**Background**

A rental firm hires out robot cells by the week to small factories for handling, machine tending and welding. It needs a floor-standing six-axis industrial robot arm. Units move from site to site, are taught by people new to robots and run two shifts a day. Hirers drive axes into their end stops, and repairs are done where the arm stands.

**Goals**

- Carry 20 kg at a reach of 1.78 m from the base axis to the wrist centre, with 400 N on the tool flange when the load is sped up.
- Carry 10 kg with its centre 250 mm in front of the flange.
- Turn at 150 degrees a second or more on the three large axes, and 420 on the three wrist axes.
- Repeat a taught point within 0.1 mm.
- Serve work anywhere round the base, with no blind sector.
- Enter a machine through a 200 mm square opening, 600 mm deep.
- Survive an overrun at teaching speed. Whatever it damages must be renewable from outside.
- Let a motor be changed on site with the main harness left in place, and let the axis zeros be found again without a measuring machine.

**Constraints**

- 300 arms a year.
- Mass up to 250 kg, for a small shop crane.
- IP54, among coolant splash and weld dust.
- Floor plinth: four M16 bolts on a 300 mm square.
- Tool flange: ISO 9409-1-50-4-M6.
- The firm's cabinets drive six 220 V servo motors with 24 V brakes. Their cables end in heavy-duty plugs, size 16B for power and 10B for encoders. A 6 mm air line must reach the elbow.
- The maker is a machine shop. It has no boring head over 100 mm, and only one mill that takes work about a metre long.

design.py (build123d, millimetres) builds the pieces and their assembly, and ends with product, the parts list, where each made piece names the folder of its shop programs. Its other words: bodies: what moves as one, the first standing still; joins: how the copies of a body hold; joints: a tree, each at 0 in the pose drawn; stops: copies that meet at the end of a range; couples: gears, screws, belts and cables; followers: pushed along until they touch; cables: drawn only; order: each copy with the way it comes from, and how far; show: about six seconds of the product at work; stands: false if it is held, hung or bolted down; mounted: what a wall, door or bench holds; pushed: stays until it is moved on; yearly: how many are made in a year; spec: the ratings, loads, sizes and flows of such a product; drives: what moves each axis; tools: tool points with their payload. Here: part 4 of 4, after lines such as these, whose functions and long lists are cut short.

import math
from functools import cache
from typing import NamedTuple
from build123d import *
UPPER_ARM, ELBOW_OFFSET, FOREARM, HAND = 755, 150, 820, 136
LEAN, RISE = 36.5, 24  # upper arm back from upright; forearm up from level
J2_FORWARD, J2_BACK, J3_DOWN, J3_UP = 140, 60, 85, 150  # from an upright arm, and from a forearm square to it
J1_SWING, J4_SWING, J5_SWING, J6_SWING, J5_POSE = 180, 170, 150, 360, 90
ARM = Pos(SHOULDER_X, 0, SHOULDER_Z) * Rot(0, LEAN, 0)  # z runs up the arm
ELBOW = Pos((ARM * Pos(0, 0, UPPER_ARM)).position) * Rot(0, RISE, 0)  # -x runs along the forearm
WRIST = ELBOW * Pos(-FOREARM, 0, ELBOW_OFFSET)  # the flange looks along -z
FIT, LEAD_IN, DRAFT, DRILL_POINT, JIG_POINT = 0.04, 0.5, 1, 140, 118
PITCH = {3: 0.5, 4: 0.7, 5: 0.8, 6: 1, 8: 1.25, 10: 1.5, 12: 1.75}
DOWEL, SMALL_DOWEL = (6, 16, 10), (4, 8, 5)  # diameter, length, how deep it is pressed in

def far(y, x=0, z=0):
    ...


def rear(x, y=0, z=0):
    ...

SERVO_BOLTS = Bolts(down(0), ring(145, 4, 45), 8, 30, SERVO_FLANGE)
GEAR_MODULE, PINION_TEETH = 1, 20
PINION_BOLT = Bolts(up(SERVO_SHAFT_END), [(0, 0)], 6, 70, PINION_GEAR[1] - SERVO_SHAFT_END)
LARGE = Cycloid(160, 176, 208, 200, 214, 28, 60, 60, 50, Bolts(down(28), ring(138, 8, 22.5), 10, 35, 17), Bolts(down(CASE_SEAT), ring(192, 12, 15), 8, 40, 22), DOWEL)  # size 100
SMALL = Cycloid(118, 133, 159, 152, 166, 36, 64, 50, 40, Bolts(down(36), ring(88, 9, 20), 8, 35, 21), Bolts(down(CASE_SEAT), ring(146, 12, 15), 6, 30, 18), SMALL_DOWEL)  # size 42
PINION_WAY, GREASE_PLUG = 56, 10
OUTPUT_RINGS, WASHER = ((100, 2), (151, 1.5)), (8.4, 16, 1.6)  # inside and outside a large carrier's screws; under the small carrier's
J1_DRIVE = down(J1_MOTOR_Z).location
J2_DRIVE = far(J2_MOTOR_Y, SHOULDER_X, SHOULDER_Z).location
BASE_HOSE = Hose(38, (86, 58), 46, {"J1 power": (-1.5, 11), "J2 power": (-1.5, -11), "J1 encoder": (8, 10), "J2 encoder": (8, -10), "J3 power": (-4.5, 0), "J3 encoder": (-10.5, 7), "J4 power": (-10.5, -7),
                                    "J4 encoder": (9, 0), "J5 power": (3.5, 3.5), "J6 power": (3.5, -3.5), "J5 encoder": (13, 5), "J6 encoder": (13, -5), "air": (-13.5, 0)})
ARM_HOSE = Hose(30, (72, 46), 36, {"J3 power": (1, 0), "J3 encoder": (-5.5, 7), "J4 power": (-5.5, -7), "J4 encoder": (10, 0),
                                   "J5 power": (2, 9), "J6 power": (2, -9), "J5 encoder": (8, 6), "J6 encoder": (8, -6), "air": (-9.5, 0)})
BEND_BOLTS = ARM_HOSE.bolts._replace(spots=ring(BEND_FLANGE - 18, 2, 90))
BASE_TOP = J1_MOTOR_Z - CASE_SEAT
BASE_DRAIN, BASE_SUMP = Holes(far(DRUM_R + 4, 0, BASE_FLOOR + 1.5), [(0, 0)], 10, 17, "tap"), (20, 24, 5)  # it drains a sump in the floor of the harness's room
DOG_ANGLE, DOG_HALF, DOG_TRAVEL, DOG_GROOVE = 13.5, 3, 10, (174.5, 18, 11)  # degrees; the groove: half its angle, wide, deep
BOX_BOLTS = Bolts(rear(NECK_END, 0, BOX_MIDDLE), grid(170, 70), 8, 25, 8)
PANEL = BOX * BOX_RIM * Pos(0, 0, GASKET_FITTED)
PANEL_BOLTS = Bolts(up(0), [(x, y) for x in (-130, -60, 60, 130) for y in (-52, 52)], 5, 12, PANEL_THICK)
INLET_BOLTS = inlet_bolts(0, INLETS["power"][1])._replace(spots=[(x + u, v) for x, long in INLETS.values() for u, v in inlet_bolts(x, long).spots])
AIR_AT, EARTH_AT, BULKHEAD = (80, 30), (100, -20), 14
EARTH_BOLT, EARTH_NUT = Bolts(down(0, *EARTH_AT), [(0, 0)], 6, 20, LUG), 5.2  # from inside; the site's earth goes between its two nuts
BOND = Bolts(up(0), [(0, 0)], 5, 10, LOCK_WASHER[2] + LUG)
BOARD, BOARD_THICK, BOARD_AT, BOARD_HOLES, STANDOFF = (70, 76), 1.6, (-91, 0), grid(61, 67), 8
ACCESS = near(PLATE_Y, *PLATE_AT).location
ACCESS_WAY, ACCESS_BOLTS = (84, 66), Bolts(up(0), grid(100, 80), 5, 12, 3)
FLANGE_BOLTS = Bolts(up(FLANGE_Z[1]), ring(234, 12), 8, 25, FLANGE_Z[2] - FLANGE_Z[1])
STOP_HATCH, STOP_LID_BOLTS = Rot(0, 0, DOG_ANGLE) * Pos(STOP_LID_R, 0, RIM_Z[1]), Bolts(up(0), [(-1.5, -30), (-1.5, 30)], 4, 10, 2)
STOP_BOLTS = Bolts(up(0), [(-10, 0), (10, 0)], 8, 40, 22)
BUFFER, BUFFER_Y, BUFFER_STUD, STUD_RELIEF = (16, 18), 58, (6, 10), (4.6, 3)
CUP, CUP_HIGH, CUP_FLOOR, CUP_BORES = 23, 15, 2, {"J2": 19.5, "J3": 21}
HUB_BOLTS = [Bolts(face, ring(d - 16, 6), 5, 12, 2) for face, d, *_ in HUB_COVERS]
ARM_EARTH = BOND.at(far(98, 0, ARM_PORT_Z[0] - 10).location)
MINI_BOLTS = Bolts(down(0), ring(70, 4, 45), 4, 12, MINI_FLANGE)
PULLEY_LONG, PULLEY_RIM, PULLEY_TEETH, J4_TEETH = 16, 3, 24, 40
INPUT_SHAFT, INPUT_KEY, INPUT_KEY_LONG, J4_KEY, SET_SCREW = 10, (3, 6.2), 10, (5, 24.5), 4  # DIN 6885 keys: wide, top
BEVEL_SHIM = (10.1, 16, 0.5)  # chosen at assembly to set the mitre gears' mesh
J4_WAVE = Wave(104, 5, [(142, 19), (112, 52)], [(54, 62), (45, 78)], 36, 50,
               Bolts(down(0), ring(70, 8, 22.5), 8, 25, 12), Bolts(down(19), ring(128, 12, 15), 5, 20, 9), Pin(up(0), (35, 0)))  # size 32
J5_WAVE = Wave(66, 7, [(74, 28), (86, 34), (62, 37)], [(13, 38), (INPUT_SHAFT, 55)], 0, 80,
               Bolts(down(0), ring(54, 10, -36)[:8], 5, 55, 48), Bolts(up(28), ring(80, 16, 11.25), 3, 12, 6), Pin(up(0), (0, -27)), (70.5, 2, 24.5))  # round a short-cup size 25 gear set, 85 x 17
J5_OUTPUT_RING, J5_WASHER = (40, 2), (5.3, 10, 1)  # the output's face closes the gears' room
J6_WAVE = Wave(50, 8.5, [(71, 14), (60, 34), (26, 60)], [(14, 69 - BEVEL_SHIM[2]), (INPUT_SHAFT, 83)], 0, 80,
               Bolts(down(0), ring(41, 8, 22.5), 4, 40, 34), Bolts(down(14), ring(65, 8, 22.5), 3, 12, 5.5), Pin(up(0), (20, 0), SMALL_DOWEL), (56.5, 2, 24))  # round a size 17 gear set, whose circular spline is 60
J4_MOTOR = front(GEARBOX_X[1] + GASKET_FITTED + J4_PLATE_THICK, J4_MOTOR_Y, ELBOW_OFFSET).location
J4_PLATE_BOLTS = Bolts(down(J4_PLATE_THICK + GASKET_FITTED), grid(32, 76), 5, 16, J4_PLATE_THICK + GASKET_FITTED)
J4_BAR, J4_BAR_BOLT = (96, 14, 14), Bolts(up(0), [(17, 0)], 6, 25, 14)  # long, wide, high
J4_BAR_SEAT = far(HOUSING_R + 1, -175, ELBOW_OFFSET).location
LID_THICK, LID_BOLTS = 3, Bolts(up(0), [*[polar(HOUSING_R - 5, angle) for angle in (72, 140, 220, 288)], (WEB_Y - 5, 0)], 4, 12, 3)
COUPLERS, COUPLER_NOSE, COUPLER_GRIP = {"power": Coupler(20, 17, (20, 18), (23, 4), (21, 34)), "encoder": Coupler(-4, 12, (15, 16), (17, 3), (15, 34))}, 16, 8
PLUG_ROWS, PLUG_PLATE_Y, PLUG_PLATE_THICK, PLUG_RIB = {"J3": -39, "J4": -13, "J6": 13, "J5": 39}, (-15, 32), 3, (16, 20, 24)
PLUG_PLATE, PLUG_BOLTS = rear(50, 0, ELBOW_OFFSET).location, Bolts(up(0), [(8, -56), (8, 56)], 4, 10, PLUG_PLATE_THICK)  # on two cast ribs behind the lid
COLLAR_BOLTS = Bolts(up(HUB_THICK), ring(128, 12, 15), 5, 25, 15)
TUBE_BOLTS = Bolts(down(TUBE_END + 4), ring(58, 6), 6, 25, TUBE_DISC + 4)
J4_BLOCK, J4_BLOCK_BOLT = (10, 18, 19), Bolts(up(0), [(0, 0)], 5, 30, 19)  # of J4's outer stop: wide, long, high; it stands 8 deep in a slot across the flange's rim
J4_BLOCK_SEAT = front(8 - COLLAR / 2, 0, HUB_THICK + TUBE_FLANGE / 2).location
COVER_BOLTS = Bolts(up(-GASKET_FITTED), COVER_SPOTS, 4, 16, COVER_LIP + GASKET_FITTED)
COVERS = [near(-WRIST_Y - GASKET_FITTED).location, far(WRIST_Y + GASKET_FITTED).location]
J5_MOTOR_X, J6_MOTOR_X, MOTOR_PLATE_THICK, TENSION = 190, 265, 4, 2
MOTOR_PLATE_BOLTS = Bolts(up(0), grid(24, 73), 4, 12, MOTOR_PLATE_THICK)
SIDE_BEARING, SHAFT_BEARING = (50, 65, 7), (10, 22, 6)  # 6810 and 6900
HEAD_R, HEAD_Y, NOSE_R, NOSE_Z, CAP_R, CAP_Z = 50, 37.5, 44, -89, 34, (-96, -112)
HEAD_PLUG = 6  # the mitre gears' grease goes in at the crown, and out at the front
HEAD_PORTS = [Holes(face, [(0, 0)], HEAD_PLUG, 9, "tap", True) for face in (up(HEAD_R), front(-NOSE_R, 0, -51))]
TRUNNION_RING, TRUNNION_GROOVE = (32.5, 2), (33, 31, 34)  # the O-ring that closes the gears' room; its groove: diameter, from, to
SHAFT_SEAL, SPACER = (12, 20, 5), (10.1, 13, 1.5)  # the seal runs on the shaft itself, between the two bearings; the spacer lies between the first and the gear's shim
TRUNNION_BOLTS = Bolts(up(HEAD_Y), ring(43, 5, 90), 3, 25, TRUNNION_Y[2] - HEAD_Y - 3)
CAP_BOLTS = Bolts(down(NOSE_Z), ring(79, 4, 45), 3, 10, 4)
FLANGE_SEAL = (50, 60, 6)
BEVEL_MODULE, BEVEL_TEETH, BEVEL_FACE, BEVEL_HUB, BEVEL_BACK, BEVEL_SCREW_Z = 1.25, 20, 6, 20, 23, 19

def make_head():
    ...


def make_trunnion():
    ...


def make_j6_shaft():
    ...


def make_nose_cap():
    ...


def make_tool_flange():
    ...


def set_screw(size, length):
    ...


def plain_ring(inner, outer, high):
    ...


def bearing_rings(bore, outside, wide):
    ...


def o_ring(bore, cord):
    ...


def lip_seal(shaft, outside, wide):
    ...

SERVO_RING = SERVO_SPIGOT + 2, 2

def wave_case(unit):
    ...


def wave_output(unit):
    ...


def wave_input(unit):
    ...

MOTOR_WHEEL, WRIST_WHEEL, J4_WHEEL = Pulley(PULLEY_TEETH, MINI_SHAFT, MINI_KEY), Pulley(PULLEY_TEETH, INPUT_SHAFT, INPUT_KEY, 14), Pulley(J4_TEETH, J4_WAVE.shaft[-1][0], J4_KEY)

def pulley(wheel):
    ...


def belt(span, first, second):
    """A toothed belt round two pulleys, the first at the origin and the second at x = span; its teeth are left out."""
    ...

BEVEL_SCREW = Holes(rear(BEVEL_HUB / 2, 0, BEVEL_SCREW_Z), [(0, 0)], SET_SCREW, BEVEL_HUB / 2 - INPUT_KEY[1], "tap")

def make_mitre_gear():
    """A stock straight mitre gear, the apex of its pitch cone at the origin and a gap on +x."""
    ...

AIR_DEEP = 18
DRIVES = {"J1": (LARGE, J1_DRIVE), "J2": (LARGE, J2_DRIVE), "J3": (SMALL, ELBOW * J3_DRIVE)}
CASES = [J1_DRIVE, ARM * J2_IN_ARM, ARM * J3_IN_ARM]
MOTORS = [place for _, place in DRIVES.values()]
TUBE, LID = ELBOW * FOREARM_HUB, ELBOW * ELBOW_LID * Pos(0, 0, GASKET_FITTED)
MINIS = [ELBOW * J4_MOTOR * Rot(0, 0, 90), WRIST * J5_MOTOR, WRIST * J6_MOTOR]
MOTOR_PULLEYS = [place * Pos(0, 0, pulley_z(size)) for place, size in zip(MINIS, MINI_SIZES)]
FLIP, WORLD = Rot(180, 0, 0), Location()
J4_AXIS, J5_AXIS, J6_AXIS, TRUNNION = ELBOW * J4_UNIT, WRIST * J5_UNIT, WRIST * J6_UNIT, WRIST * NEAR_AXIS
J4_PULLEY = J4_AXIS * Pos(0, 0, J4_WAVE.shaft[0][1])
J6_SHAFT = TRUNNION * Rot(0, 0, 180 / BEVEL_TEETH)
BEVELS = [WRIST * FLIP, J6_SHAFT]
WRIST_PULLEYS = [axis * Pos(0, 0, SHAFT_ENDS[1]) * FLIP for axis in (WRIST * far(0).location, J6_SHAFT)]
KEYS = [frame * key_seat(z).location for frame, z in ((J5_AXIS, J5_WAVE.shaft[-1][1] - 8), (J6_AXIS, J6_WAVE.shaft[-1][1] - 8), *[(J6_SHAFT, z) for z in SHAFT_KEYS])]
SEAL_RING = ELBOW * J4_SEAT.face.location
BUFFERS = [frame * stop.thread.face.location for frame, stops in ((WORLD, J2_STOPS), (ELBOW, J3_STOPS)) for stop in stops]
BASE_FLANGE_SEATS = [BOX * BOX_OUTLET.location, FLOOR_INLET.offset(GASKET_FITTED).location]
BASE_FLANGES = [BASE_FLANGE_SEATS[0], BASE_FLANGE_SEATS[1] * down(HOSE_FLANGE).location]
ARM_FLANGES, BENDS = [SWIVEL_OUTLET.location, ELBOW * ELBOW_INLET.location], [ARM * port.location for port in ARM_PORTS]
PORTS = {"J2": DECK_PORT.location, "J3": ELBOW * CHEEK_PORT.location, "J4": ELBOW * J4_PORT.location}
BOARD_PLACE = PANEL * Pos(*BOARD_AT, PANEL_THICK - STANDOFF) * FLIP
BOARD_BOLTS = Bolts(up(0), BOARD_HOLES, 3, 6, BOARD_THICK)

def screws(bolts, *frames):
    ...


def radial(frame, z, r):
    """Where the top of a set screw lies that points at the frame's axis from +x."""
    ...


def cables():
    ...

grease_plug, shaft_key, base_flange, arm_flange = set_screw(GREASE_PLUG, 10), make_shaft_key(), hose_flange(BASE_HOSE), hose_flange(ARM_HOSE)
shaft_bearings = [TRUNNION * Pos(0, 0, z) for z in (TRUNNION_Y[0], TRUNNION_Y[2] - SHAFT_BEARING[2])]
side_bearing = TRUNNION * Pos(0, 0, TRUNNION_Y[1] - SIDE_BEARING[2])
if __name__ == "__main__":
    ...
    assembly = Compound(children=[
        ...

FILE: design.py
        MOTOR_PULLEYS[2] * Rot(0, 0, 180) * belt(J6_MOTOR_X, PULLEY_TEETH, PULLEY_TEETH),  # J6 belt-1
        *[place * pulley(WRIST_WHEEL) for place in WRIST_PULLEYS],  # Wrist pulley
        *[radial(place, PULLEY_LONG / 2, INPUT_KEY[1] + 10) * set_screw(SET_SCREW, 10) for place in WRIST_PULLEYS],  # Pulley set screw
        *[place * shaft_key for place in KEYS],  # Shaft key
        J5_AXIS * wave_case(J5_WAVE),  # J5 reducer case-1
        J5_AXIS * wave_output(J5_WAVE),  # J5 reducer output-1
        J5_AXIS * wave_input(J5_WAVE),  # J5 reducer input-1
        *screws(J5_WAVE.case_bolts, J5_AXIS),  # J5 case screw
        J5_AXIS * Pos(0, 0, J5_WAVE.seal[2]) * o_ring(*J5_WAVE.seal[:2]),  # J5 case ring-1
        J5_AXIS * Pos(0, 0, 0.6) * o_ring(*J5_OUTPUT_RING),  # J5 output ring-1
        *[place * Pos(0, 0, -J5_WASHER[2]) * plain_ring(*J5_WASHER) for place in J5_WAVE.output_bolts.heads(J5_AXIS)],  # J5 output washer
        *screws(J5_WAVE.output_bolts, J5_AXIS),  # J5 output screw
        WRIST * make_head(),  # Head-1
        *[WRIST * port.places(-1)[0] * set_screw(HEAD_PLUG, 6) for port in HEAD_PORTS],  # Head plug
        TRUNNION * make_trunnion(),  # Trunnion-1
        TRUNNION * Pos(0, 0, sum(TRUNNION_GROOVE[1:]) / 2) * o_ring(*TRUNNION_RING),  # Trunnion ring-1
        *screws(TRUNNION_BOLTS, TRUNNION),  # Trunnion screw
        shaft_bearings[0] * Pos(0, 0, -SPACER[2]) * plain_ring(*SPACER),  # Shaft spacer-1
        shaft_bearings[0] * Pos(0, 0, SHAFT_BEARING[2] + 1) * lip_seal(*SHAFT_SEAL),  # Shaft seal-1
        side_bearing * bearing_rings(*SIDE_BEARING)[0],  # Side bearing inner-1
        side_bearing * bearing_rings(*SIDE_BEARING)[1],  # Side bearing outer-1
        *[place * bearing_rings(*SHAFT_BEARING)[0] for place in shaft_bearings],  # Shaft bearing inner
        *[place * bearing_rings(*SHAFT_BEARING)[1] for place in shaft_bearings],  # Shaft bearing outer
        J6_SHAFT * make_j6_shaft(),  # J6 shaft-1
        *[place * make_mitre_gear() for place in BEVELS],  # Mitre gear
        *[place * Pos(0, 0, BEVEL_BACK) * plain_ring(*BEVEL_SHIM) for place in BEVELS],  # Gear shim
        *[radial(place, BEVEL_SCREW_Z, INPUT_KEY[1] + 4) * set_screw(SET_SCREW, 4) for place in BEVELS],  # Gear set screw
        J6_AXIS * wave_case(J6_WAVE),  # J6 reducer case-1
        J6_AXIS * wave_output(J6_WAVE),  # J6 reducer output-1
        J6_AXIS * wave_input(J6_WAVE),  # J6 reducer input-1
        J6_AXIS * Pos(0, 0, J6_WAVE.seal[2]) * o_ring(*J6_WAVE.seal[:2]),  # J6 case ring-1
        *screws(J6_WAVE.case_bolts, J6_AXIS),  # J6 case screw
        WRIST * make_nose_cap(),  # Nose cap-1
        *screws(CAP_BOLTS, WRIST),  # Cap screw
        WRIST * Pos(0, 0, CAP_Z[1] + FLANGE_SEAL[2]) * FLIP * lip_seal(*FLANGE_SEAL),  # Flange seal-1
        WRIST * make_tool_flange(),  # Tool flange-1
        *screws(J6_WAVE.output_bolts, J6_AXIS),  # Tool flange screw
    ])


# ================================================================ product
WHITE, STEEL, ZINC = "#f3f3f0 paint", "blackened steel", "zinc steel"
# Screws are class 12.9 and, like the set screws, go in with threadlocker, but for the earth screws; plugs, and screws in through threads, go in with thread sealant.
# The three cycloidal reducers and the mitre gears' room are filled with the reducer maker's grease (NLGI 00), and it is changed through the plugs.
# That room is closed by three O-rings and the shaft seal, and is filled to two thirds, so that warm grease has air to press on. The nose cap goes on with anaerobic flange sealant.
SCREWS = {"Box screw": BOX_BOLTS, "Panel screw": PANEL_BOLTS, "Connector screw": INLET_BOLTS, "Earth screw": EARTH_BOLT, "Board screw": BOARD_BOLTS,
          "Base hose screw": BASE_HOSE.bolts, "Arm hose screw": ARM_HOSE.bolts, "Hose bend screw": BEND_BOLTS, "Arm earth screw": ARM_EARTH, "Base earth screw": BOND, "Stop lid screw": STOP_LID_BOLTS, "Plug plate screw": PLUG_BOLTS,
          "Large case screw": LARGE.case_bolts, "Large output screw": LARGE.output_bolts, "Small case screw": SMALL.case_bolts, "Small output screw": SMALL.output_bolts,
          "Motor screw": SERVO_BOLTS, "Pinion screw": PINION_BOLT, "Flange screw": FLANGE_BOLTS, "Access screw": ACCESS_BOLTS, "Arm cover screw": HUB_BOLTS[0],
          "Stop screw": STOP_BOLTS, "Lid screw": LID_BOLTS, "J4 case screw": J4_WAVE.case_bolts, "J4 output screw": J4_WAVE.output_bolts,
          "J4 plate screw": J4_PLATE_BOLTS, "J4 bar screw": J4_BAR_BOLT, "J4 block screw": J4_BLOCK_BOLT, "Small motor screw": MINI_BOLTS, "Collar screw": COLLAR_BOLTS, "Tube screw": TUBE_BOLTS, "Wrist cover screw": COVER_BOLTS,
          "Motor plate screw": MOTOR_PLATE_BOLTS, "J5 case screw": J5_WAVE.case_bolts, "J5 output screw": J5_WAVE.output_bolts, "Trunnion screw": TRUNNION_BOLTS,
          "J6 case screw": J6_WAVE.case_bolts, "Cap screw": CAP_BOLTS, "Tool flange screw": J6_WAVE.output_bolts}
MADE = {"Base": ("cast iron", WHITE), "Connector box": ("aluminium A356", WHITE), "Connector panel": ("mild steel S235", ZINC), "Battery board": ("FR4", "green plastic"),
        "Swivel": ("ductile iron", WHITE), "J1 flange": ("ductile iron", STEEL), "Access plate": ("mild steel S235", WHITE), "Input pinion": ("case-hardening steel 16MnCr5", "steel"),
        "Upper arm": ("aluminium A356", WHITE), "Shoulder cover": ("aluminium 5052-H32", WHITE), "Top cover": ("aluminium 5052-H32", WHITE), "Stop dog": ("steel C45", STEEL),
        "Stop block": ("steel C45", WHITE), "Elbow housing": ("aluminium A356", WHITE), "Elbow lid": ("aluminium 5052-H32", WHITE), "J4 motor plate": ("mild steel S235", WHITE),
        "Forearm hub": ("aluminium 6061-T6", "black anodised aluminium"), "Cable sleeve": ("aluminium 6061-T6", "aluminium"), "Forearm tube": ("aluminium A356", WHITE), "Wrist housing": ("aluminium A356", WHITE),
        "Wrist gasket": ("rubber NBR", "grey rubber"), "Wrist cover": ("aluminium A356", WHITE), "Wrist motor plate": ("mild steel S235", ZINC), "Head": ("aluminium A356", WHITE),
        "Trunnion": ("steel C45", "steel"), "J6 shaft": ("steel C45", "steel"), "Nose cap": ("aluminium 6061-T6", WHITE), "Tool flange": ("steel C45", "chrome"),
        "Box gasket": ("rubber NBR", "grey rubber"), "Panel gasket": ("rubber NBR", "grey rubber"), "Lid gasket": ("rubber NBR", "grey rubber"), "J4 gasket": ("rubber NBR", "grey rubber"),
        "Inlet gasket": ("rubber NBR", "grey rubber"), "Base lead insert": ("rubber NBR", "grey rubber"), "Arm lead insert": ("rubber NBR", "grey rubber"), "Plug plate": ("aluminium 5052-H32", "aluminium"),
        "Stop lid": ("aluminium 6061-T6", WHITE), "J2 buffer cup": ("aluminium 6061-T6", WHITE), "J3 buffer cup": ("aluminium 6061-T6", WHITE), "Seal ring": ("aluminium 6061-T6", WHITE),
        "J4 stop bar": ("steel C45", STEEL), "J4 stop block": ("steel C45", STEEL)}


def bought(name, grams, finish="steel", material="steel", holes=None):
    return {"bought": name, "grams": grams, "finish": finish, "material": material, **({"threads": holes.threads()} if holes else {})}


def rubber(name, grams):
    return bought(name, grams, "black rubber", "rubber NBR")


SERVO_NAME = "AC servo motor 130 mm, {}, IP65, with shaft seal, thermal protector, 24 V brake of 20 N m and 17-bit absolute encoder"
MINI_NAME = "AC servo motor 60 mm{}, 400 W, 1.27 N m, 6000 rpm max, IP65, with thermal protector, 24 V brake of 1.5 N m, 17-bit absolute encoder and {}"
SERVOS = {"Servo": SERVO_NAME.format("3 kW, 9.55 N m at 3000 rpm, 4500 rpm max"), "Elbow servo": SERVO_NAME.format("1.5 kW, 9.55 N m at 1500 rpm, 3000 rpm max")}
MINI_SERVOS = {"J4 servo": MINI_NAME.format("", "keyed plugs"), "Small servo": MINI_NAME.format(", short type for robot wrists, shaft shortened to 22", "flying leads of 1.1 m")}
LARGE_NAME, SMALL_NAME = "two-stage cycloidal reducer size 100, 150:1, 1000 N m", "two-stage cycloidal reducer size 42, 100:1, 412 N m"
WAVES = {"J4": (J4_WAVE, "hollow strain wave reducer size 32, 50:1, 99 N m, crossed-roller output bearing for 580 N m", (2500, 1200, 800)),
         "J5": (J5_WAVE, "strain wave reducer: short-cup gear set size 25 in a sealed wrist cartridge with crossed-roller output bearing, 80:1, 44 N m rated, 96 peak, 179 momentary", (640, 320, 190)),
         "J6": (J6_WAVE, "strain wave reducer: gear set size 17 in a sealed wrist cartridge with crossed-roller output bearing, 80:1, 29 N m", (380, 170, 120))}
STUD_THREAD = {"male": True, "d": BUFFER_STUD[0], "pitch": PITCH[BUFFER_STUD[0]], "from": (0, 0, -STUD_RELIEF[1]), "to": (0, 0, -BUFFER_STUD[1])}
AIR_THREAD = {"d": BULKHEAD, "pitch": 1, "from": (0, 0, 0)}
COUPLER_NAMES = {"power": "M17 power connector, 7-pole with earth, 630 V 14 A, keyed", "encoder": "M12 signal connector, 8-pole, shielded, keyed"}
COUPLER_GRAMS = {"power": (31, 6, 37), "encoder": (18, 2.5, 22)}  # socket, nut, plug


def threaded(name, grams, d, long, male=False):
    return {**bought(name, grams, "chrome", "brass"), "threads": [{"male": male, "d": d, "pitch": 1, "from": (0, 0, 0), "to": (0, 0, long)}]}


PIECES = {
    **{name: {"folder": name.lower().replace(" ", "_"), "material": material, "finish": finish} for name, (material, finish) in MADE.items()},
    **{name: {"bought": f"ISO4762 M{b.size}x{b.length}", "finish": ZINC if name in ("Collar screw", "Stop screw", "Earth screw", "Arm earth screw", "Base earth screw", "J5 output screw") else STEEL} for name, b in SCREWS.items()},
    **{name: {"bought": f"ISO4026 M{size}x{long}"} for name, size, long in (("Grease plug", GREASE_PLUG, 10), ("Gauge plug", GREASE_PLUG, 10), ("Head plug", HEAD_PLUG, 6), ("Pulley set screw", SET_SCREW, 10),
                                                                            ("Key set screw", SET_SCREW, 6), ("Gear set screw", SET_SCREW, 4), ("J4 set screw", SET_SCREW, 4))},
    "J4 stop pin": bought("hardened dowel pin ISO 8734 8x36", 14), "Shaft key": bought("parallel key DIN 6885 A 3x3x10", 0.7),
    **{name: bought(f"hardened diamond locating pin {d}x{length}, shank m6 x {sunk}, head {d - FIT:g}", grams) for name, (d, length, sunk), grams in (("Dowel", DOWEL, 3), ("Small dowel", SMALL_DOWEL, 0.7))},
    "Earth washer": {"bought": "ISO7089 M6"}, "Earth nut": {"bought": "ISO4032 M6"}, "Standoff": {"bought": f"STANDOFF M3x{STANDOFF}"}, "J5 output washer": {"bought": "ISO7089 M5"},
    **{f"{name} earth washer": bought("serrated lock washer DIN 6798 A 5.3", 0.3, ZINC) for name in ("Arm", "Base")},
    **{name: {"bought": "ORING {}x{}".format(*size)} for name, size in (("J5 output ring", J5_OUTPUT_RING), ("J5 case ring", J5_WAVE.seal), ("J6 case ring", J6_WAVE.seal))},
    "Drain plug": {**bought("drain and breather plug M10 with sintered filter, IP66", 4, "brass", "brass"), "threads": [{"male": True, "d": BASE_DRAIN.d, "pitch": PITCH[BASE_DRAIN.d], "from": (0, 0, 0), "to": (0, 0, -10)}]},
    "Trunnion ring": {"bought": "ORING {}x{}".format(*TRUNNION_RING)}, "Gear shim": bought("shim ring DIN 988 10x16x0.5", 0.5), "Shaft spacer": bought("spacer ring 10x13x1.5", 0.6),
    "J1 buffer": bought("polyurethane buffer 16x11, 95 Shore A", 3, "#e9e4d4 plastic", "TPU"),
    **{f"{axis} buffer": bought("polyurethane buffer {}x{}, 95 Shore A".format(*BUFFER), 4, "#e9e4d4 plastic", "TPU") for axis in CUP_BORES},
    "Large case ring": {"bought": f"ORING {LARGE.body + 2}x1.5"}, "Small case ring": {"bought": f"ORING {SMALL.body + 2}x1.5"}, "Motor ring": {"bought": "ORING {}x{}".format(*SERVO_RING)},
    "Inner output ring": {"bought": "ORING {}x{}".format(*OUTPUT_RINGS[0])}, "Outer output ring": {"bought": "ORING {}x{}".format(*OUTPUT_RINGS[1])}, "Output washer": {"bought": "ISO7089 M8"},
    "Shaft bearing inner": bought("sealed ball bearing 6900-2RS", 3), "Shaft bearing outer": bought("sealed ball bearing 6900-2RS", 6),
    "Side bearing inner": bought("sealed ball bearing 6810-2RS", 18), "Side bearing outer": bought("sealed ball bearing 6810-2RS", 34),
    **{f"{kind} motor": bought(name, 6600, "#17171a paint") for kind, name in SERVOS.items()}, **{f"{kind} rotor": bought(name, 1900, holes=PINION_BOLT.tapped()) for kind, name in SERVOS.items()},
    **{f"{kind} motor": bought(name, grams, "#17171a paint") for (kind, name), grams in zip(MINI_SERVOS.items(), (1300, 1150))}, **{f"{kind} rotor": bought(name, 300) for kind, name in MINI_SERVOS.items()},
    "Large reducer case": bought(LARGE_NAME, 4200), "Large reducer carrier": bought(LARGE_NAME, 7750, holes=LARGE.output_bolts.tapped()), "Large reducer crank": bought(LARGE_NAME, 350),
    "Small reducer case": bought(SMALL_NAME, 2050), "Small reducer carrier": bought(SMALL_NAME, 3500, holes=SMALL.output_bolts.tapped()), "Small reducer crank": bought(SMALL_NAME, 250),
    **{f"{axis} reducer {part}": bought(name, g, holes=unit.output_bolts.tapped() if part == "output" else None) for axis, (unit, name, grams) in WAVES.items() for part, g in zip(("case", "output", "input"), grams)},
    "Mitre gear": bought("hardened and lapped mitre gear, module 1.25, 20 teeth, bore 10 with keyway", 24, holes=BEVEL_SCREW),
    **{name: bought(f"timing pulley HTD {wheel.teeth}-5M-09, bore {wheel.bore} with keyway and set screw", grams, "aluminium", "aluminium", wheel.set_screw)
       for name, wheel, grams in (("Motor pulley", MOTOR_WHEEL, 40), ("Wrist pulley", WRIST_WHEEL, 43), ("J4 pulley", J4_WHEEL, 62))},
    "J4 belt": bought("timing belt HTD 370-5M-9", 13, "black rubber", "rubber CR"), "J5 belt": bought("timing belt HTD 500-5M-9", 17, "black rubber", "rubber CR"), "J6 belt": bought("timing belt HTD 650-5M-9", 22, "black rubber", "rubber CR"),
    "Large seal": rubber("rotary shaft seal 176x200x12, from the reducer's maker", 130), "Small seal": rubber("rotary shaft seal 133x152x8, from the reducer's maker", 60), "Flange seal": rubber("rotary shaft seal 50x60x6", 9), "X-ring": rubber("X-ring 139.37x2.62 (AS568-161), 70 Shore A", 3),
    "Drum seal": rubber("axial lip seal 350x362x7.5", 35), "Shaft seal": rubber("rotary shaft seal 12x20x5", 2),
    "J2 grommet": rubber("split grommet 40, lines 10 and 7", 16), "Lead grommet": rubber("split grommet 34, lines 9 and 7", 11),
    "J4 grommet": rubber("split grommet 34, lines 7 and 5", 12), "Wrist grommet": rubber("split grommet 40, four lines", 16),
    **{f"{name} earth lug": bought(f"crimp ring terminal M{bolts.size}, 2.5 mm2", 2, "chrome", "copper") for name, bolts in (("Panel", EARTH_BOLT), ("Base", BOND), ("Arm", ARM_EARTH))},
    **{name: bought(f"divisible {kind} for corrugated hose {hose.d}: two latching halves, with a seat for a cable insert", grams, "black plastic", "PA6")
       for name, kind, hose, grams in (("Base hose flange", "flange", BASE_HOSE, 20), ("Arm hose flange", "flange", ARM_HOSE, 14), *[(name, "90 degree flange elbow", ARM_HOSE, 40) for name in ("Hose bend", "Hose bend cover")])},
    **{f"{kind.title()} {part}": threaded(f"{part} of {COUPLER_NAMES[kind]}", grams, coupler.thread, long, part == "socket")
       for kind, coupler in COUPLERS.items() for part, grams, long in zip(("socket", "socket nut", "plug"), COUPLER_GRAMS[kind], (COUPLER_NOSE, coupler.nut[1], COUPLER_GRIP))},
    "Power connector": bought("heavy-duty connector 16B, bulkhead housing with gasket, two levers and 40-pole keyed insert, 500 V 16 A", 260, "grey paint", "aluminium"),
    "Cabinet connector": bought("heavy-duty connector 10B for the encoders, bulkhead housing with gasket, two levers and 42-pole keyed insert, 250 V 10 A", 190, "grey paint", "aluminium"),
    "Air fitting": {**bought("bulkhead push-in fitting for 6 mm air line", 28, "chrome", "brass"), "threads": [{**AIR_THREAD, "male": True, "to": (0, 0, -AIR_DEEP)}]},
    "Air fitting nut": {**bought("bulkhead nut M14x1", 4, "chrome", "brass"), "threads": [{**AIR_THREAD, "male": False, "to": (0, 0, 4)}]},
}
for axis in CUP_BORES:
    PIECES[f"{axis} buffer cup"]["threads"] = [STUD_THREAD]


def n(name, first=1, last=0):
    """The copies name-first to name-last."""
    return [f"{name}-{k}" for k in range(first, max(first, last) + 1)]


def lot(name, k=0):
    """The screws of the k-th joint of their kind."""
    count = len(SCREWS[name].spots)
    return n(name, k * count + 1, (k + 1) * count)


def way(frame, z=1):
    return tuple(Plane(frame).z_dir * z)


def hinge(name, on, moves, frame, swing=None):
    return {"name": name, "type": "hinge", "on": on, "moves": moves, "at": tuple(frame.position), "axis": way(frame), **({"range": list(swing)} if swing else {})}


def put(copies, frame, z, travel):
    return {"put": copies, "from": way(frame, z), "travel": travel}


def drive_in(name, frame, k=0, travel=0):
    bolts = SCREWS[name]
    return put(lot(name, k), frame * bolts.face.location, 1, travel or bolts.length + 12)


def from_aside(name, frame):
    """Screws of a ring that are brought in from outside it, each on its own."""
    bolts = SCREWS[name]
    return [{"put": [copy], "path": [way(frame, bolts.length + 12), tuple((frame * Pos(x, y)).position - frame.position)]} for copy, (x, y) in zip(lot(name), bolts.spots)]


def tighten(name, frame):
    return put([name], frame * rear(0).location, 1, 20)


def group(name, first, *steps):
    return {"group": name, "steps": [{"put": first}, *steps]}


CRANKS = {"J1": n("Large reducer crank", 1, 3), "J2": n("Large reducer crank", 4, 6), "J3": n("Small reducer crank", 1, 3)}
CARRIERS = {"J1": "Large reducer carrier-1", "J2": "Large reducer carrier-2", "J3": "Small reducer carrier-1"}
RINGS = {"J1": "Large reducer case-1", "J2": "Large reducer case-2", "J3": "Small reducer case-1"}
CARRIED_BY = {"J1": "swivel", "J2": "swivel", "J3": "elbow"}


def wave_parts(axis):
    return [f"{axis} reducer {part}-1" for part in ("case", "output", "input")]


SERVO_PARTS = {axis: [f"{kind} {part}-{k}" for part in ("motor", "rotor")]
               for axis, kind, k in (("J1", "Servo", 1), ("J2", "Servo", 2), ("J3", "Elbow servo", 1), ("J4", "J4 servo", 1), ("J5", "Small servo", 1), ("J6", "Small servo", 2))}


def large_motor(k):
    return [SERVO_PARTS[f"J{k + 1}"][0], f"Motor ring-{k + 1}", *lot("Motor screw", k)]


def small_motor(k):
    return [SERVO_PARTS[f"J{k + 4}"][0], *lot("Small motor screw", k)]


def couplers(part):
    return [copy for kind in COUPLERS for copy in n(f"{kind.title()} {part}", 1, len(PLUG_ROWS))]


BODIES = {
    "base": ["Base-1"],
    "dog": ["Stop dog-1"],
    "swivel": ["Swivel-1", "J1 flange-1", *lot("Flange screw"), CARRIERS["J1"], CARRIERS["J2"], *n("Large seal", 1, 2), *n("Inner output ring", 1, 2), *n("Outer output ring", 1, 2),
               *n("Large output screw", 1, 16), *n("Dowel", 3, 4), "Dowel-6", *large_motor(0), *large_motor(1), *n("Grease plug", 3, 4), "Grease plug-9", *n("J2 buffer", 1, 2), *n("J2 buffer cup", 1, 2),
               "Access plate-1", *lot("Access screw"), *n("Base hose flange", 3, 4), *lot("Base hose screw", 1), *n("Arm hose flange", 1, 2), *lot("Arm hose screw"), "J2 grommet-1",
               "Inlet gasket-1", "Base lead insert-2", "Arm lead insert-1", "Stop lid-1", *lot("Stop lid screw")],
    "upper arm": ["Upper arm-1", RINGS["J2"], RINGS["J3"], "Large case ring-2", "Small case ring-1", *lot("Large case screw", 1), *lot("Small case screw"), "Dowel-2", "Small dowel-1", *n("Grease plug", 5, 6),
                  "Shoulder cover-1", "Top cover-1", *n("Arm cover screw", 1, 12), *n("Stop block", 1, 2), *n("Stop screw", 1, 4), *n("Hose bend", 1, 2), *n("Hose bend screw", 1, 4),
                  *n("Hose bend cover", 1, 2), *n("Arm lead insert", 3, 4), "Arm earth washer-1", "Arm earth lug-1", "Arm earth screw-1"],
    "elbow": ["Elbow housing-1", CARRIERS["J3"], "Small seal-1", *n("Output washer", 1, 9), *lot("Small output screw"), "Dowel-5", *large_motor(2), "Grease plug-7", *n("J3 buffer", 1, 2), "Lid gasket-1", "Elbow lid-1", *lot("Lid screw"),
              "Air fitting-2", "Air fitting nut-2", "J4 reducer case-1", *lot("J4 case screw"), "J4 gasket-1", "J4 motor plate-1", *lot("J4 plate screw"), *small_motor(0), "J4 belt-1", "Gauge plug-1", "J4 stop pin-1", "J4 stop bar-1", "J4 bar screw-1", "Seal ring-1", "X-ring-1",
              *n("Arm hose flange", 3, 4), "Arm lead insert-2", *lot("Arm hose screw", 1), "Lead grommet-1", "J4 grommet-1", *n("J3 buffer cup", 1, 2), "Plug plate-1", *lot("Plug plate screw"),
              *couplers("socket"), *couplers("socket nut"), *couplers("plug")],
    "forearm": ["Forearm tube-1", "J4 stop block-1", "J4 block screw-1", "Forearm hub-1", "Cable sleeve-1", "J4 reducer output-1", *lot("J4 output screw"), *n("Dowel", 7, 9), "Wrist grommet-1", *lot("Collar screw"), *lot("Tube screw"), "Wrist housing-1",
                *n("Wrist gasket", 1, 2), *n("Wrist cover", 1, 2), *n("Wrist cover screw", 1, 16), *n("Wrist motor plate", 1, 2), *n("Motor plate screw", 1, 8), *small_motor(1), *small_motor(2),
                "J5 belt-1", "J6 belt-1", "J5 reducer case-1", "J5 case ring-1", *lot("J5 case screw"), "Side bearing outer-1"],
    "head": ["Head-1", *n("Head plug", 1, 2), "J5 reducer output-1", *lot("J5 output screw"), *n("J5 output washer", 1, 8), "J5 output ring-1", "Dowel-10", "Trunnion-1", "Trunnion ring-1", "Shaft seal-1", *lot("Trunnion screw"), "Side bearing inner-1", *n("Shaft bearing outer", 1, 2),
             "J6 reducer case-1", "J6 case ring-1", *lot("J6 case screw"), "Nose cap-1", *lot("Cap screw"), "Flange seal-1"],
    "flange": ["Tool flange-1", "J6 reducer output-1", *lot("Tool flange screw"), "Small dowel-2"],
    **{f"{axis} rotor": [SERVO_PARTS[axis][1], f"Input pinion-{k}", f"Pinion screw-{k}"] for k, axis in enumerate(DRIVES, 1)},
    **{f"{axis} crank {k}": [crank] for axis in DRIVES for k, crank in enumerate(CRANKS[axis], 1)},
    **{f"{axis} rotor": [SERVO_PARTS[axis][1], f"Motor pulley-{k}", f"Key set screw-{k}"] for k, axis in enumerate(WAVES, 1)},
    "J4 input": ["J4 reducer input-1", "J4 pulley-1", "J4 set screw-1"],
    "J5 input": ["J5 reducer input-1", "Shaft key-1", "Wrist pulley-1", "Pulley set screw-1"],
    "J6 input": ["J6 reducer input-1", "Shaft key-2", "Gear shim-1", "Mitre gear-1", "Gear set screw-1"],
    "J6 shaft": ["J6 shaft-1", *n("Shaft key", 3, 4), "Gear shim-2", "Mitre gear-2", "Gear set screw-2", "Wrist pulley-2", "Pulley set screw-2", "Shaft spacer-1", *n("Shaft bearing inner", 1, 2)],
}
SQUARE = RISE - LEAN
# Ranges are the controller's, which brakes ahead of their ends. Buffered stops lie 0.5 to 2 degrees past both ends of J1, J2 and J3, and a plain one past both ends of J4.
# The buffers cushion an overrun at teaching speed, and metal behind them holds the drives' peak torque. A loaded crash at full speed (530, 400 and 140 J at J1 to J3) is more than they absorb:
# buffers, cups, blocks and dog are then renewed from outside, and the reducer is checked. J5 and J6 pass no cable and have no stop.
JOINTS = [
    hinge("J1", "base", "swivel", Pos(0, 0, BASE_TOP + 20), (-J1_SWING, J1_SWING)),
    hinge("J1 dog", "base", "dog", Pos(0, 0, BASE_TOP), (-DOG_TRAVEL, DOG_TRAVEL)),
    hinge("J2", "swivel", "upper arm", J2_DRIVE * Pos(0, 0, 66), (-J2_FORWARD - LEAN, J2_BACK - LEAN)),
    hinge("J3", "upper arm", "elbow", MOTORS[2] * Pos(0, 0, 66), (-J3_DOWN - SQUARE, J3_UP - SQUARE)),
    hinge("J4", "elbow", "forearm", J4_AXIS * Pos(0, 0, 14), (-J4_SWING, J4_SWING)),
    hinge("J5", "forearm", "head", WRIST * far(0).location, (J5_POSE - J5_SWING, J5_POSE + J5_SWING)),
    hinge("J6", "head", "flange", J6_AXIS * Pos(0, 0, 12), (-J6_SWING, J6_SWING)),
    *[hinge(f"{axis} rotor", CARRIED_BY[axis], f"{axis} rotor", place * Pos(0, 0, -10)) for axis, (_, place) in DRIVES.items()],
    *[hinge(f"{axis} crank {k}", CARRIED_BY[axis], f"{axis} crank {k}", place * Pos(x, y, 78)) for axis, (drive, place) in DRIVES.items() for k, (x, y) in enumerate(drive.cranks, 1)],
    *[hinge(f"{axis} rotor", body, f"{axis} rotor", place * Pos(0, 0, -6)) for axis, body, place in zip(WAVES, ("elbow", "forearm", "forearm"), MINIS)],
    *[hinge(f"{axis} input", body, f"{axis} input", place * Pos(0, 0, 26)) for axis, body, place in zip(WAVES, ("elbow", "forearm", "head"), (J4_AXIS, J5_AXIS, J6_AXIS))],
    hinge("J6 shaft", "head", "J6 shaft", TRUNNION * Pos(0, 0, 40)),
]
COUPLES = [
    # The cranks drive the pin ring through two lobed discs inside the reducer; each is named with the reducer's part that the joint moves
    *[{"follows": f"{axis} crank {k}", "drive": axis, "ratio": drive.ring_pins * (-1 if axis == "J3" else 1), "between": [crank, RINGS[axis] if axis == "J2" else CARRIERS[axis]], "unit": True}
      for axis, (drive, _) in DRIVES.items() for k, crank in enumerate(CRANKS[axis], 1)],
    *[{"follows": f"{axis} rotor", "drive": f"{axis} crank 1", "ratio": -drive.teeth / PINION_TEETH, "between": [f"Input pinion-{k}", CRANKS[axis][0]]} for k, (axis, (drive, _)) in enumerate(DRIVES.items(), 1)],
    *[{"follows": f"{axis} input", "drive": axis, "ratio": -unit.ratio, "between": [f"{axis} reducer input-1", f"{axis} reducer output-1"], "unit": True} for axis, (unit, *_) in WAVES.items()],
    {"follows": "J6 shaft", "drive": "J6 input", "ratio": 1, "between": ["Mitre gear-2", "Mitre gear-1"]},
    {"follows": "J4 rotor", "drive": "J4 input", "between": ["Motor pulley-1", "J4 pulley-1"], "belt": "J4 belt-1"},
    {"follows": "J5 rotor", "drive": "J5 input", "between": ["Motor pulley-2", "Wrist pulley-1"], "belt": "J5 belt-1"},
    # The J6 shaft tilts with the head, so its motor also follows J5 turn for turn, as its drive's "with" says; a couple has one driver only
    {"follows": "J6 rotor", "drive": "J6 shaft", "between": ["Motor pulley-3", "Wrist pulley-2"], "belt": "J6 belt-1"},
]
# The diamond pins are pressed in with retaining compound, so that one at the slack end of m6 in H7 can't turn.
# Shaft seals, keys and stand-offs are drawn at their nominal sizes, without the oversize that their makers give them
JOINS = [[a, b, "press"] for a, b in (
    *[(standoff, "Connector panel-1") for standoff in n("Standoff", 1, 4)], ("Large seal-1", "J1 flange-1"), ("Large seal-2", "Swivel-1"), ("Small seal-1", "Elbow housing-1"), ("Flange seal-1", "Nose cap-1"),
    ("Shaft seal-1", "Trunnion-1"), ("J2 grommet-1", "Swivel-1"), ("Lead grommet-1", "Elbow housing-1"), ("J4 grommet-1", "Elbow housing-1"), ("Wrist grommet-1", "Forearm tube-1"),
    *zip(n("Dowel", 1, 10), ("Base-1", "Upper arm-1", *CARRIERS.values(), "Swivel-1", "Forearm hub-1", "Forearm hub-1", "Wrist housing-1", "Head-1")),
    *zip(n("Small dowel", 1, 2), ("Upper arm-1", "Tool flange-1")), *zip(n("Shaft key", 1, 4), ("J5 reducer input-1", "J6 reducer input-1", "J6 shaft-1", "J6 shaft-1")),
    ("J4 stop pin-1", "Elbow housing-1"), ("Side bearing inner-1", "Trunnion-1"), *[(ring_, "J6 shaft-1") for ring_ in n("Shaft bearing inner", 1, 2)])] + [[a, b, "glue"] for a, b in (
    ("Drum seal-1", "Base-1"), *[(copy, "Base-1") for copy in n("J1 buffer", 1, 2)], ("Cable sleeve-1", "Forearm hub-1"), ("Seal ring-1", "J4 reducer case-1"),
    *[(f"{axis} buffer-{k}", f"{axis} buffer cup-{k}") for axis in CUP_BORES for k in (1, 2)],
    ("Side bearing outer-1", "Wrist housing-1"), *[(ring_, "Trunnion-1") for ring_ in n("Shaft bearing outer", 1, 2)])]


def reducer_steps(axis, size, k, frame, case_dowel, output_dowel):
    return [put([f"{size} case ring-{k + 1}", case_dowel], frame, -1, 20), put([RINGS[axis], CARRIERS[axis], *CRANKS[axis]], frame, -1, 60), drive_in(f"{size} case screw", frame, k),
            put([output_dowel] + [f"Inner output ring-{k + 1}", f"Outer output ring-{k + 1}"] * (size == "Large"), frame, -1, 20)]


def motor_steps(k, way_in=None):
    frame = MOTORS[k]
    return [group(f"motor {k + 1}", SERVO_PARTS[f"J{k + 1}"], put([f"Motor ring-{k + 1}"], frame, 1, 60), put([f"Input pinion-{k + 1}"], frame, 1, 60), drive_in("Pinion screw", frame, k)),
            {"put": [f"@motor {k + 1}"], "path": way_in} if way_in else put([f"@motor {k + 1}"], frame, -1, 180), drive_in("Motor screw", frame, k, 400 if way_in else 180)]


def small_motor_steps(k, lid, travel):
    frame = MINIS[k]
    return [group(f"small motor {k + 1}", SERVO_PARTS[f"J{k + 4}"], put([lid], frame, 1, 40), drive_in("Small motor screw", frame, k),
                  put([f"Motor pulley-{k + 1}"], frame, 1, 30), tighten(f"Key set screw-{k + 1}", frame)), put([f"@small motor {k + 1}"], frame, math.copysign(1, travel), abs(travel))]


def pressed(copy, frame):
    return put([copy], frame, 1, 30)


def hose_steps(halves, insert, frame, screw, k, seat, travel=40):
    """The two halves close round the insert, from the side, and are screwed to their seat."""
    aside = frame * (far(0) if screw == "Hose bend screw" else rear(0)).location
    return [group(f"clamp of {insert}", halves[:1], put([insert], aside, -1, 50), put(halves[1:], aside, -1, 50)), put([f"@clamp of {insert}"], seat, 1, travel), drive_in(screw, seat, k, travel)]


def buffer_steps(axis, places):
    return [pressed(f"{axis} {piece}-{k}", place) for k, place in enumerate(places, 1) for piece in ("buffer cup", "buffer")]


# The harness is made up on the bench, with its hoses, the plugs of J1 and J2, and the sockets of the plug break. It is drawn in from the connector box, the largest plugs first,
# before the covers go on; inserts, flanges and grommets then close round it. Here they go in empty
# J3 and J4 have short leads of their own from the plug break. The wrist's motors go in with their flying leads, whose plugs pass the tube and the J4 sleeve one at a time.
ORDER = [
    {"put": ["Base-1"]}, put(["Drum seal-1", *n("J1 buffer", 1, 2)], WORLD, 1, 20), pressed("Drain plug-1", BASE_DRAIN.face.location), put(n("Grease plug", 1, 2), WORLD, 1, 60), put(["Grease plug-8"], PANEL, 1, 160),
    *reducer_steps("J1", "Large", 0, CASES[0], "Dowel-1", "Dowel-3"),

    group("swivel", ["Swivel-1"], put(["Dowel-6"], J1_DRIVE, 1, 60), group("J1 flange", ["J1 flange-1"], pressed("Large seal-1", J1_DRIVE), put(["Grease plug-3"], J1_DRIVE, -1, 30)),
          put(["@J1 flange"], J1_DRIVE, 1, 100), drive_in("Flange screw", J1_DRIVE), pressed("J2 grommet-1", PORTS["J2"]), put(["Large seal-2"], J2_DRIVE, 1, 60), put(["Grease plug-4", "Grease plug-9"], J2_DRIVE, -1, 30),
          *buffer_steps("J2", BUFFERS[:2])),
    put(["@swivel"], WORLD, 1, 80), drive_in("Large output screw", J1_DRIVE, 0, 430), *motor_steps(0, [(0, 0, 118), (40, 0, 0), (0, 0, 420)]),
    put(["Stop dog-1"], WORLD, 1, 60), pressed("Stop lid-1", WORLD), drive_in("Stop lid screw", STOP_HATCH),
    group("upper arm", ["Upper arm-1"], put(n("Grease plug", 5, 6), J2_DRIVE, 1, 80), *reducer_steps("J2", "Large", 1, CASES[1], "Dowel-2", "Dowel-4"), *reducer_steps("J3", "Small", 0, CASES[2], "Small dowel-1", "Dowel-5"),
          put(n("Stop block", 1, 2), J2_DRIVE, -1, 40), put(n("Stop screw", 1, 4), J2_DRIVE, -1, 50), put(["Arm earth washer-1"], J2_DRIVE, 1, 70),
          {"put": ["Arm earth lug-1"], "path": [way(J2_DRIVE, 6), way(ARM, 10), tuple((ARM * Pos(-6, 0, 0)).position - ARM.position), way(J2_DRIVE, 70)]}, drive_in("Arm earth screw", ARM, 0, 70)),
    put(["@upper arm"], J2_DRIVE, 1, 200), drive_in("Large output screw", J2_DRIVE, 1), *motor_steps(1),
    group("elbow", ["Elbow housing-1"], put(["Small seal-1"], MOTORS[2], 1, 80), put(["Grease plug-7"], MOTORS[2], -1, 30), put(["J4 stop pin-1"], J4_AXIS, -1, 30),
          pressed("Lead grommet-1", PORTS["J3"]), pressed("J4 grommet-1", PORTS["J4"]), *buffer_steps("J3", BUFFERS[2:])),
    put(["@elbow"], MOTORS[2], -1, 160), put(n("Output washer", 1, 9), MOTORS[2], -1, 30), drive_in("Small output screw", MOTORS[2]), *motor_steps(2),
    group("J4 reducer", wave_parts("J4"), put(["J4 pulley-1"], J4_AXIS, 1, 30), tighten("J4 set screw-1", J4_PULLEY)), put(["@J4 reducer"], J4_AXIS, -1, 110), drive_in("J4 case screw", J4_AXIS),
    {"put": ["J4 belt-1"], "in_place": "threaded"}, pressed("J4 gasket-1", J4_AXIS), *small_motor_steps(0, "J4 motor plate-1", -40), drive_in("J4 plate screw", ELBOW * J4_MOTOR), pressed("Gauge plug-1", ELBOW),
    group("seal ring", ["Seal ring-1"], pressed("X-ring-1", SEAL_RING)), pressed("@seal ring", SEAL_RING),
    group("forearm hub", ["Forearm hub-1"], pressed("Dowel-7", J4_AXIS), pressed("Dowel-8", TUBE), put(["Cable sleeve-1"], TUBE, 1, 120)), put(["@forearm hub"], TUBE, 1, 110), drive_in("J4 output screw", J4_AXIS),
    group("forearm", ["Wrist housing-1"], put(["Dowel-9"], TUBE, -1, 30), put(["Forearm tube-1"], TUBE, -1, 30), drive_in("Tube screw", TUBE), group("head", ["Head-1"], pressed("Dowel-10", J5_AXIS)), put(["@head"], TUBE, 1, 110),
          group("J5 reducer", wave_parts("J5"), put(["J5 output ring-1", "J5 case ring-1"], J5_AXIS, -1, 30), pressed("Shaft key-1", KEYS[0])), put(["@J5 reducer"], J5_AXIS, 1, 50),
          drive_in("J5 case screw", J5_AXIS), put(n("J5 output washer", 1, 8), J5_AXIS, -1, 30), drive_in("J5 output screw", J5_AXIS, 0, 85),
          group("J6 reducer", wave_parts("J6"), put(["J6 case ring-1"], J6_AXIS, 1, 70), pressed("Gear shim-1", J6_AXIS), pressed("Shaft key-2", KEYS[1]), pressed("Mitre gear-1", J6_AXIS), tighten("Gear set screw-1", BEVELS[0])),
          put(["@J6 reducer"], J6_AXIS, -1, 100), drive_in("J6 case screw", J6_AXIS),
          group("trunnion", ["Trunnion-1"], put(["Side bearing inner-1", "Side bearing outer-1"], TRUNNION, -1, 40), put(["Trunnion ring-1"], TRUNNION, -1, 20), put(["Shaft seal-1"], TRUNNION, -1, 20),
                group("J6 shaft", ["J6 shaft-1"], put(["Shaft bearing inner-1", "Shaft bearing outer-1"], TRUNNION, -1, 30), put(["Shaft spacer-1"], TRUNNION, -1, 30)), put(["@J6 shaft"], TRUNNION, -1, 70),
                put(["Shaft bearing inner-2", "Shaft bearing outer-2"], TRUNNION, 1, 30), put(["Gear shim-2"], TRUNNION, -1, 30), put(n("Shaft key", 3, 4), KEYS[2], 1, 30),
                put(["Mitre gear-2"], TRUNNION, -1, 30), tighten("Gear set screw-2", BEVELS[1])),
          put(["@trunnion"], TRUNNION, 1, 60), drive_in("Trunnion screw", TRUNNION), *[pressed(f"Head plug-{k}", WRIST * port.face.location) for k, port in enumerate(HEAD_PORTS, 1)],
          group("nose cap", ["Nose cap-1"], put(["Flange seal-1"], J6_AXIS, -1, 20)), put(["@nose cap"], J6_AXIS, -1, 20), drive_in("Cap screw", WRIST),
          group("tool flange", ["Tool flange-1"], pressed("Small dowel-2", J6_AXIS)), put(["@tool flange"], J6_AXIS, -1, 40), drive_in("Tool flange screw", J6_AXIS),
          *[step for k, axis in ((1, "J5"), (2, "J6")) for step in (
              *small_motor_steps(k, f"Wrist motor plate-{k}", 125), put([f"Wrist pulley-{k}"], MINIS[k], 1, 30), tighten(f"Pulley set screw-{k}", WRIST_PULLEYS[k - 1]),
              {"put": [f"{axis} belt-1"], "in_place": "threaded"}, drive_in("Motor plate screw", MINIS[k], k - 1))], put(["Wrist grommet-1"], TUBE, -1, 210)),
    put(["@forearm"], TUBE, 1, 30), *from_aside("Collar screw", TUBE),
    pressed("J4 stop bar-1", ELBOW * J4_BAR_SEAT), drive_in("J4 bar screw", ELBOW * J4_BAR_SEAT), pressed("J4 stop block-1", TUBE * J4_BLOCK_SEAT), drive_in("J4 block screw", TUBE * J4_BLOCK_SEAT),
    put(["Inlet gasket-1"], WORLD, 1, 220), *hose_steps(n("Base hose flange", 3, 4), "Base lead insert-2", BASE_FLANGES[1], "Base hose screw", 1, BASE_FLANGE_SEATS[1], 220),
    *[step for k in (0, 1) for step in (*hose_steps(n("Arm hose flange", 2 * k + 1, 2 * k + 2), f"Arm lead insert-{k + 1}", ARM_FLANGES[k], "Arm hose screw", k, ARM_FLANGES[k]),
                                        *hose_steps([f"Hose bend-{k + 1}", f"Hose bend cover-{k + 1}"], f"Arm lead insert-{k + 3}", BENDS[k], "Hose bend screw", k, BENDS[k]))],
    group("plug plate", ["Plug plate-1"], put(couplers("socket"), LID, -1, 30), put(couplers("socket nut"), LID, 1, 30)), put(["@plug plate"], LID, 1, 110), drive_in("Plug plate screw", ELBOW * PLUG_PLATE, 0, 100),
    put(couplers("plug"), LID, 1, 90),
    *[step for k, place in enumerate(COVERS) for step in (pressed(f"Wrist gasket-{k + 1}", WRIST * place), pressed(f"Wrist cover-{k + 1}", WRIST * place), drive_in("Wrist cover screw", WRIST * place, k))],
    group("elbow lid", ["Elbow lid-1"], pressed("Air fitting-2", LID), put(["Air fitting nut-2"], LID, -1, 30)), pressed("Lid gasket-1", LID), put(["@elbow lid"], LID, 1, 60), drive_in("Lid screw", LID),
    put(["Shoulder cover-1", "Top cover-1"], J2_DRIVE, 1, 20), put(n("Arm cover screw", 1, 12), J2_DRIVE, 1, 24), pressed("Access plate-1", ACCESS), drive_in("Access screw", ACCESS),
    group("connector box", ["Connector box-1"], *hose_steps(n("Base hose flange", 1, 2), "Base lead insert-1", BASE_FLANGES[0], "Base hose screw", 0, BASE_FLANGE_SEATS[0])),
    pressed("Box gasket-1", PANEL), put(["@connector box"], PANEL, 1, 50), drive_in("Box screw", WORLD),
    *[put(n(f"Base earth {part}", 1, 2), PANEL, 1, 100) for part in ("washer", "lug", "screw")],
    group("panel", ["Connector panel-1"], put(n("Standoff", 1, 4), PANEL, 1, 20), put(["Power connector-1", "Cabinet connector-1"], PANEL, 1, 30), drive_in("Connector screw", PANEL), pressed("Air fitting-1", PANEL),
          put(["Air fitting nut-1"], PANEL, -1, 30), put(["Panel earth lug-1"], PANEL, -1, 20), drive_in("Earth screw", PANEL),
          *[pressed(copy, PANEL) for copy in ("Earth nut-1", "Earth washer-1", "Earth nut-2")], pressed("Battery board-1", BOARD_PLACE), drive_in("Board screw", BOARD_PLACE)),
    pressed("Panel gasket-1", PANEL), put(["@panel"], PANEL, 1, 50), drive_in("Panel screw", PANEL),
]


def pose(*angles):
    """Joint values from the robot's own zeros: upright arm, square forearm, flange in line."""
    return dict(zip(("J1", "J2", "J3", "J4", "J5", "J6"), (a - b for a, b in zip(angles, (0, LEAN, SQUARE, 0, -J5_POSE, 0)))))


product = {
    "name": "Six-axis industrial robot arm",
    "yearly": 300,
    "pieces": PIECES,
    "bodies": BODIES,
    "joins": JOINS,
    "joints": JOINTS,
    "couples": COUPLES,
    "followers": [{"joint": "J1 dog", "between": ["Stop dog-1", "Swivel-1"], "pushed": True}],
    "stops": [{"joint": "J1 dog", "at": side * DOG_TRAVEL, "between": ["Stop dog-1", f"J1 buffer-{k}"]} for k, side in ((1, -1), (2, 1))],
    # Rated: the motor's torque through its gearing at 80% (cycloidal) or 65% (belt and strain wave), or the reducer's rating if that is less.
    "drives": [{"joint": axis, "by": SERVO_PARTS[axis], "rated": rated, "peak": peak, "speed": speed, "brake": True, **({"with": "J5"} if axis == "J6" else {})}
               for axis, rated, peak, speed in (("J1", 1000, 2500, 150), ("J2", 1000, 2500, 150), ("J3", 412, 1030, 180), ("J4", 68, 190, 430), ("J5", 44, 96, 420), ("J6", 29, 56, 450))],
    # Load diagram, set by J5: the centre of 20 kg lies within 75 mm of the flange's face, that of 15 kg within 140 and that of 10 kg within 280.
    # That asks 43 N m standing and 86 at 1 g; an emergency stop asks the brake's 120, under the reducer's momentary 179. Its input's 5600 rpm set J5's speed.
    "tools": [{"on": "Tool flange-1", "at": tuple((WRIST * Pos(0, 0, -HAND)).position), "payload_kg": 20}],
    # Rails, all from the control cabinet (3 x 380 V, 6 kVA, 16 A breaker), which holds the six drives with their current limits and the two-channel stop circuit that cuts drives and brake supply:
    #   motor phases 3 x 220 V: J1 and J2 15 A (33 A peak) on 2.5 mm2 and J3 8 A (24 A peak) on 1.5 mm2, each on two 16 A contacts a phase; J4 to J6 2.8 A (9 A peak) on 0.5 mm2;
    #     brakes 24 V, 1 A each at most, one cabinet output each. From the power connector one lead runs to each motor, those of J3 to J6 by an M17 connector behind the elbow's lid.
    #   earth: panel, box, base and upper arm by their own leads and screws; swivel, elbow and forearm through the earth cores and bare flanges of their motors.
    #   encoders 5 V, 0.15 A each, RS-485 to their drives, with the motors' thermal protectors: from the smaller cabinet connector one lead runs to each encoder, those of J3 to J6 by an M12 connector.
    #   encoder back-up 3.6 V, 0.6 mA: two lithium cells, each behind a diode, and a 100 mA fuse on the battery board, through its lead into the encoders' leads.
    #   air, 7 bar: from the panel to the elbow's lid.
    # The last three cables are the corrugated hoses of J1, J2 and J3, in which the leads lie.
    "cables": cables(),
    "order": ORDER,
    "show": [{"move": pose(-50, -25, -15, 0, -50, 0), "seconds": 1.3}, {"move": pose(-50, -48, -14, 0, -28, 45), "seconds": 0.7}, {"move": pose(-50, -15, 0, 0, -75, 45), "seconds": 0.7},
             {"move": pose(70, -10, 10, 90, 70, -180), "seconds": 1.5}, {"move": pose(135, -45, -10, 0, -35, -320), "seconds": 1.3}, {"move": pose(0, LEAN, SQUARE, 0, -J5_POSE, 0), "seconds": 1.6}],
    "stands": False,
    "mounted": ["Base-1"],
    "spec": {"grams": 215000, "ip": 54, "volts": 220, "loads": [{"on": "Tool flange-1", "newtons": 400, "way": [0, 0, -1]}]},  # the load: the payload, sped up at 1 g
}
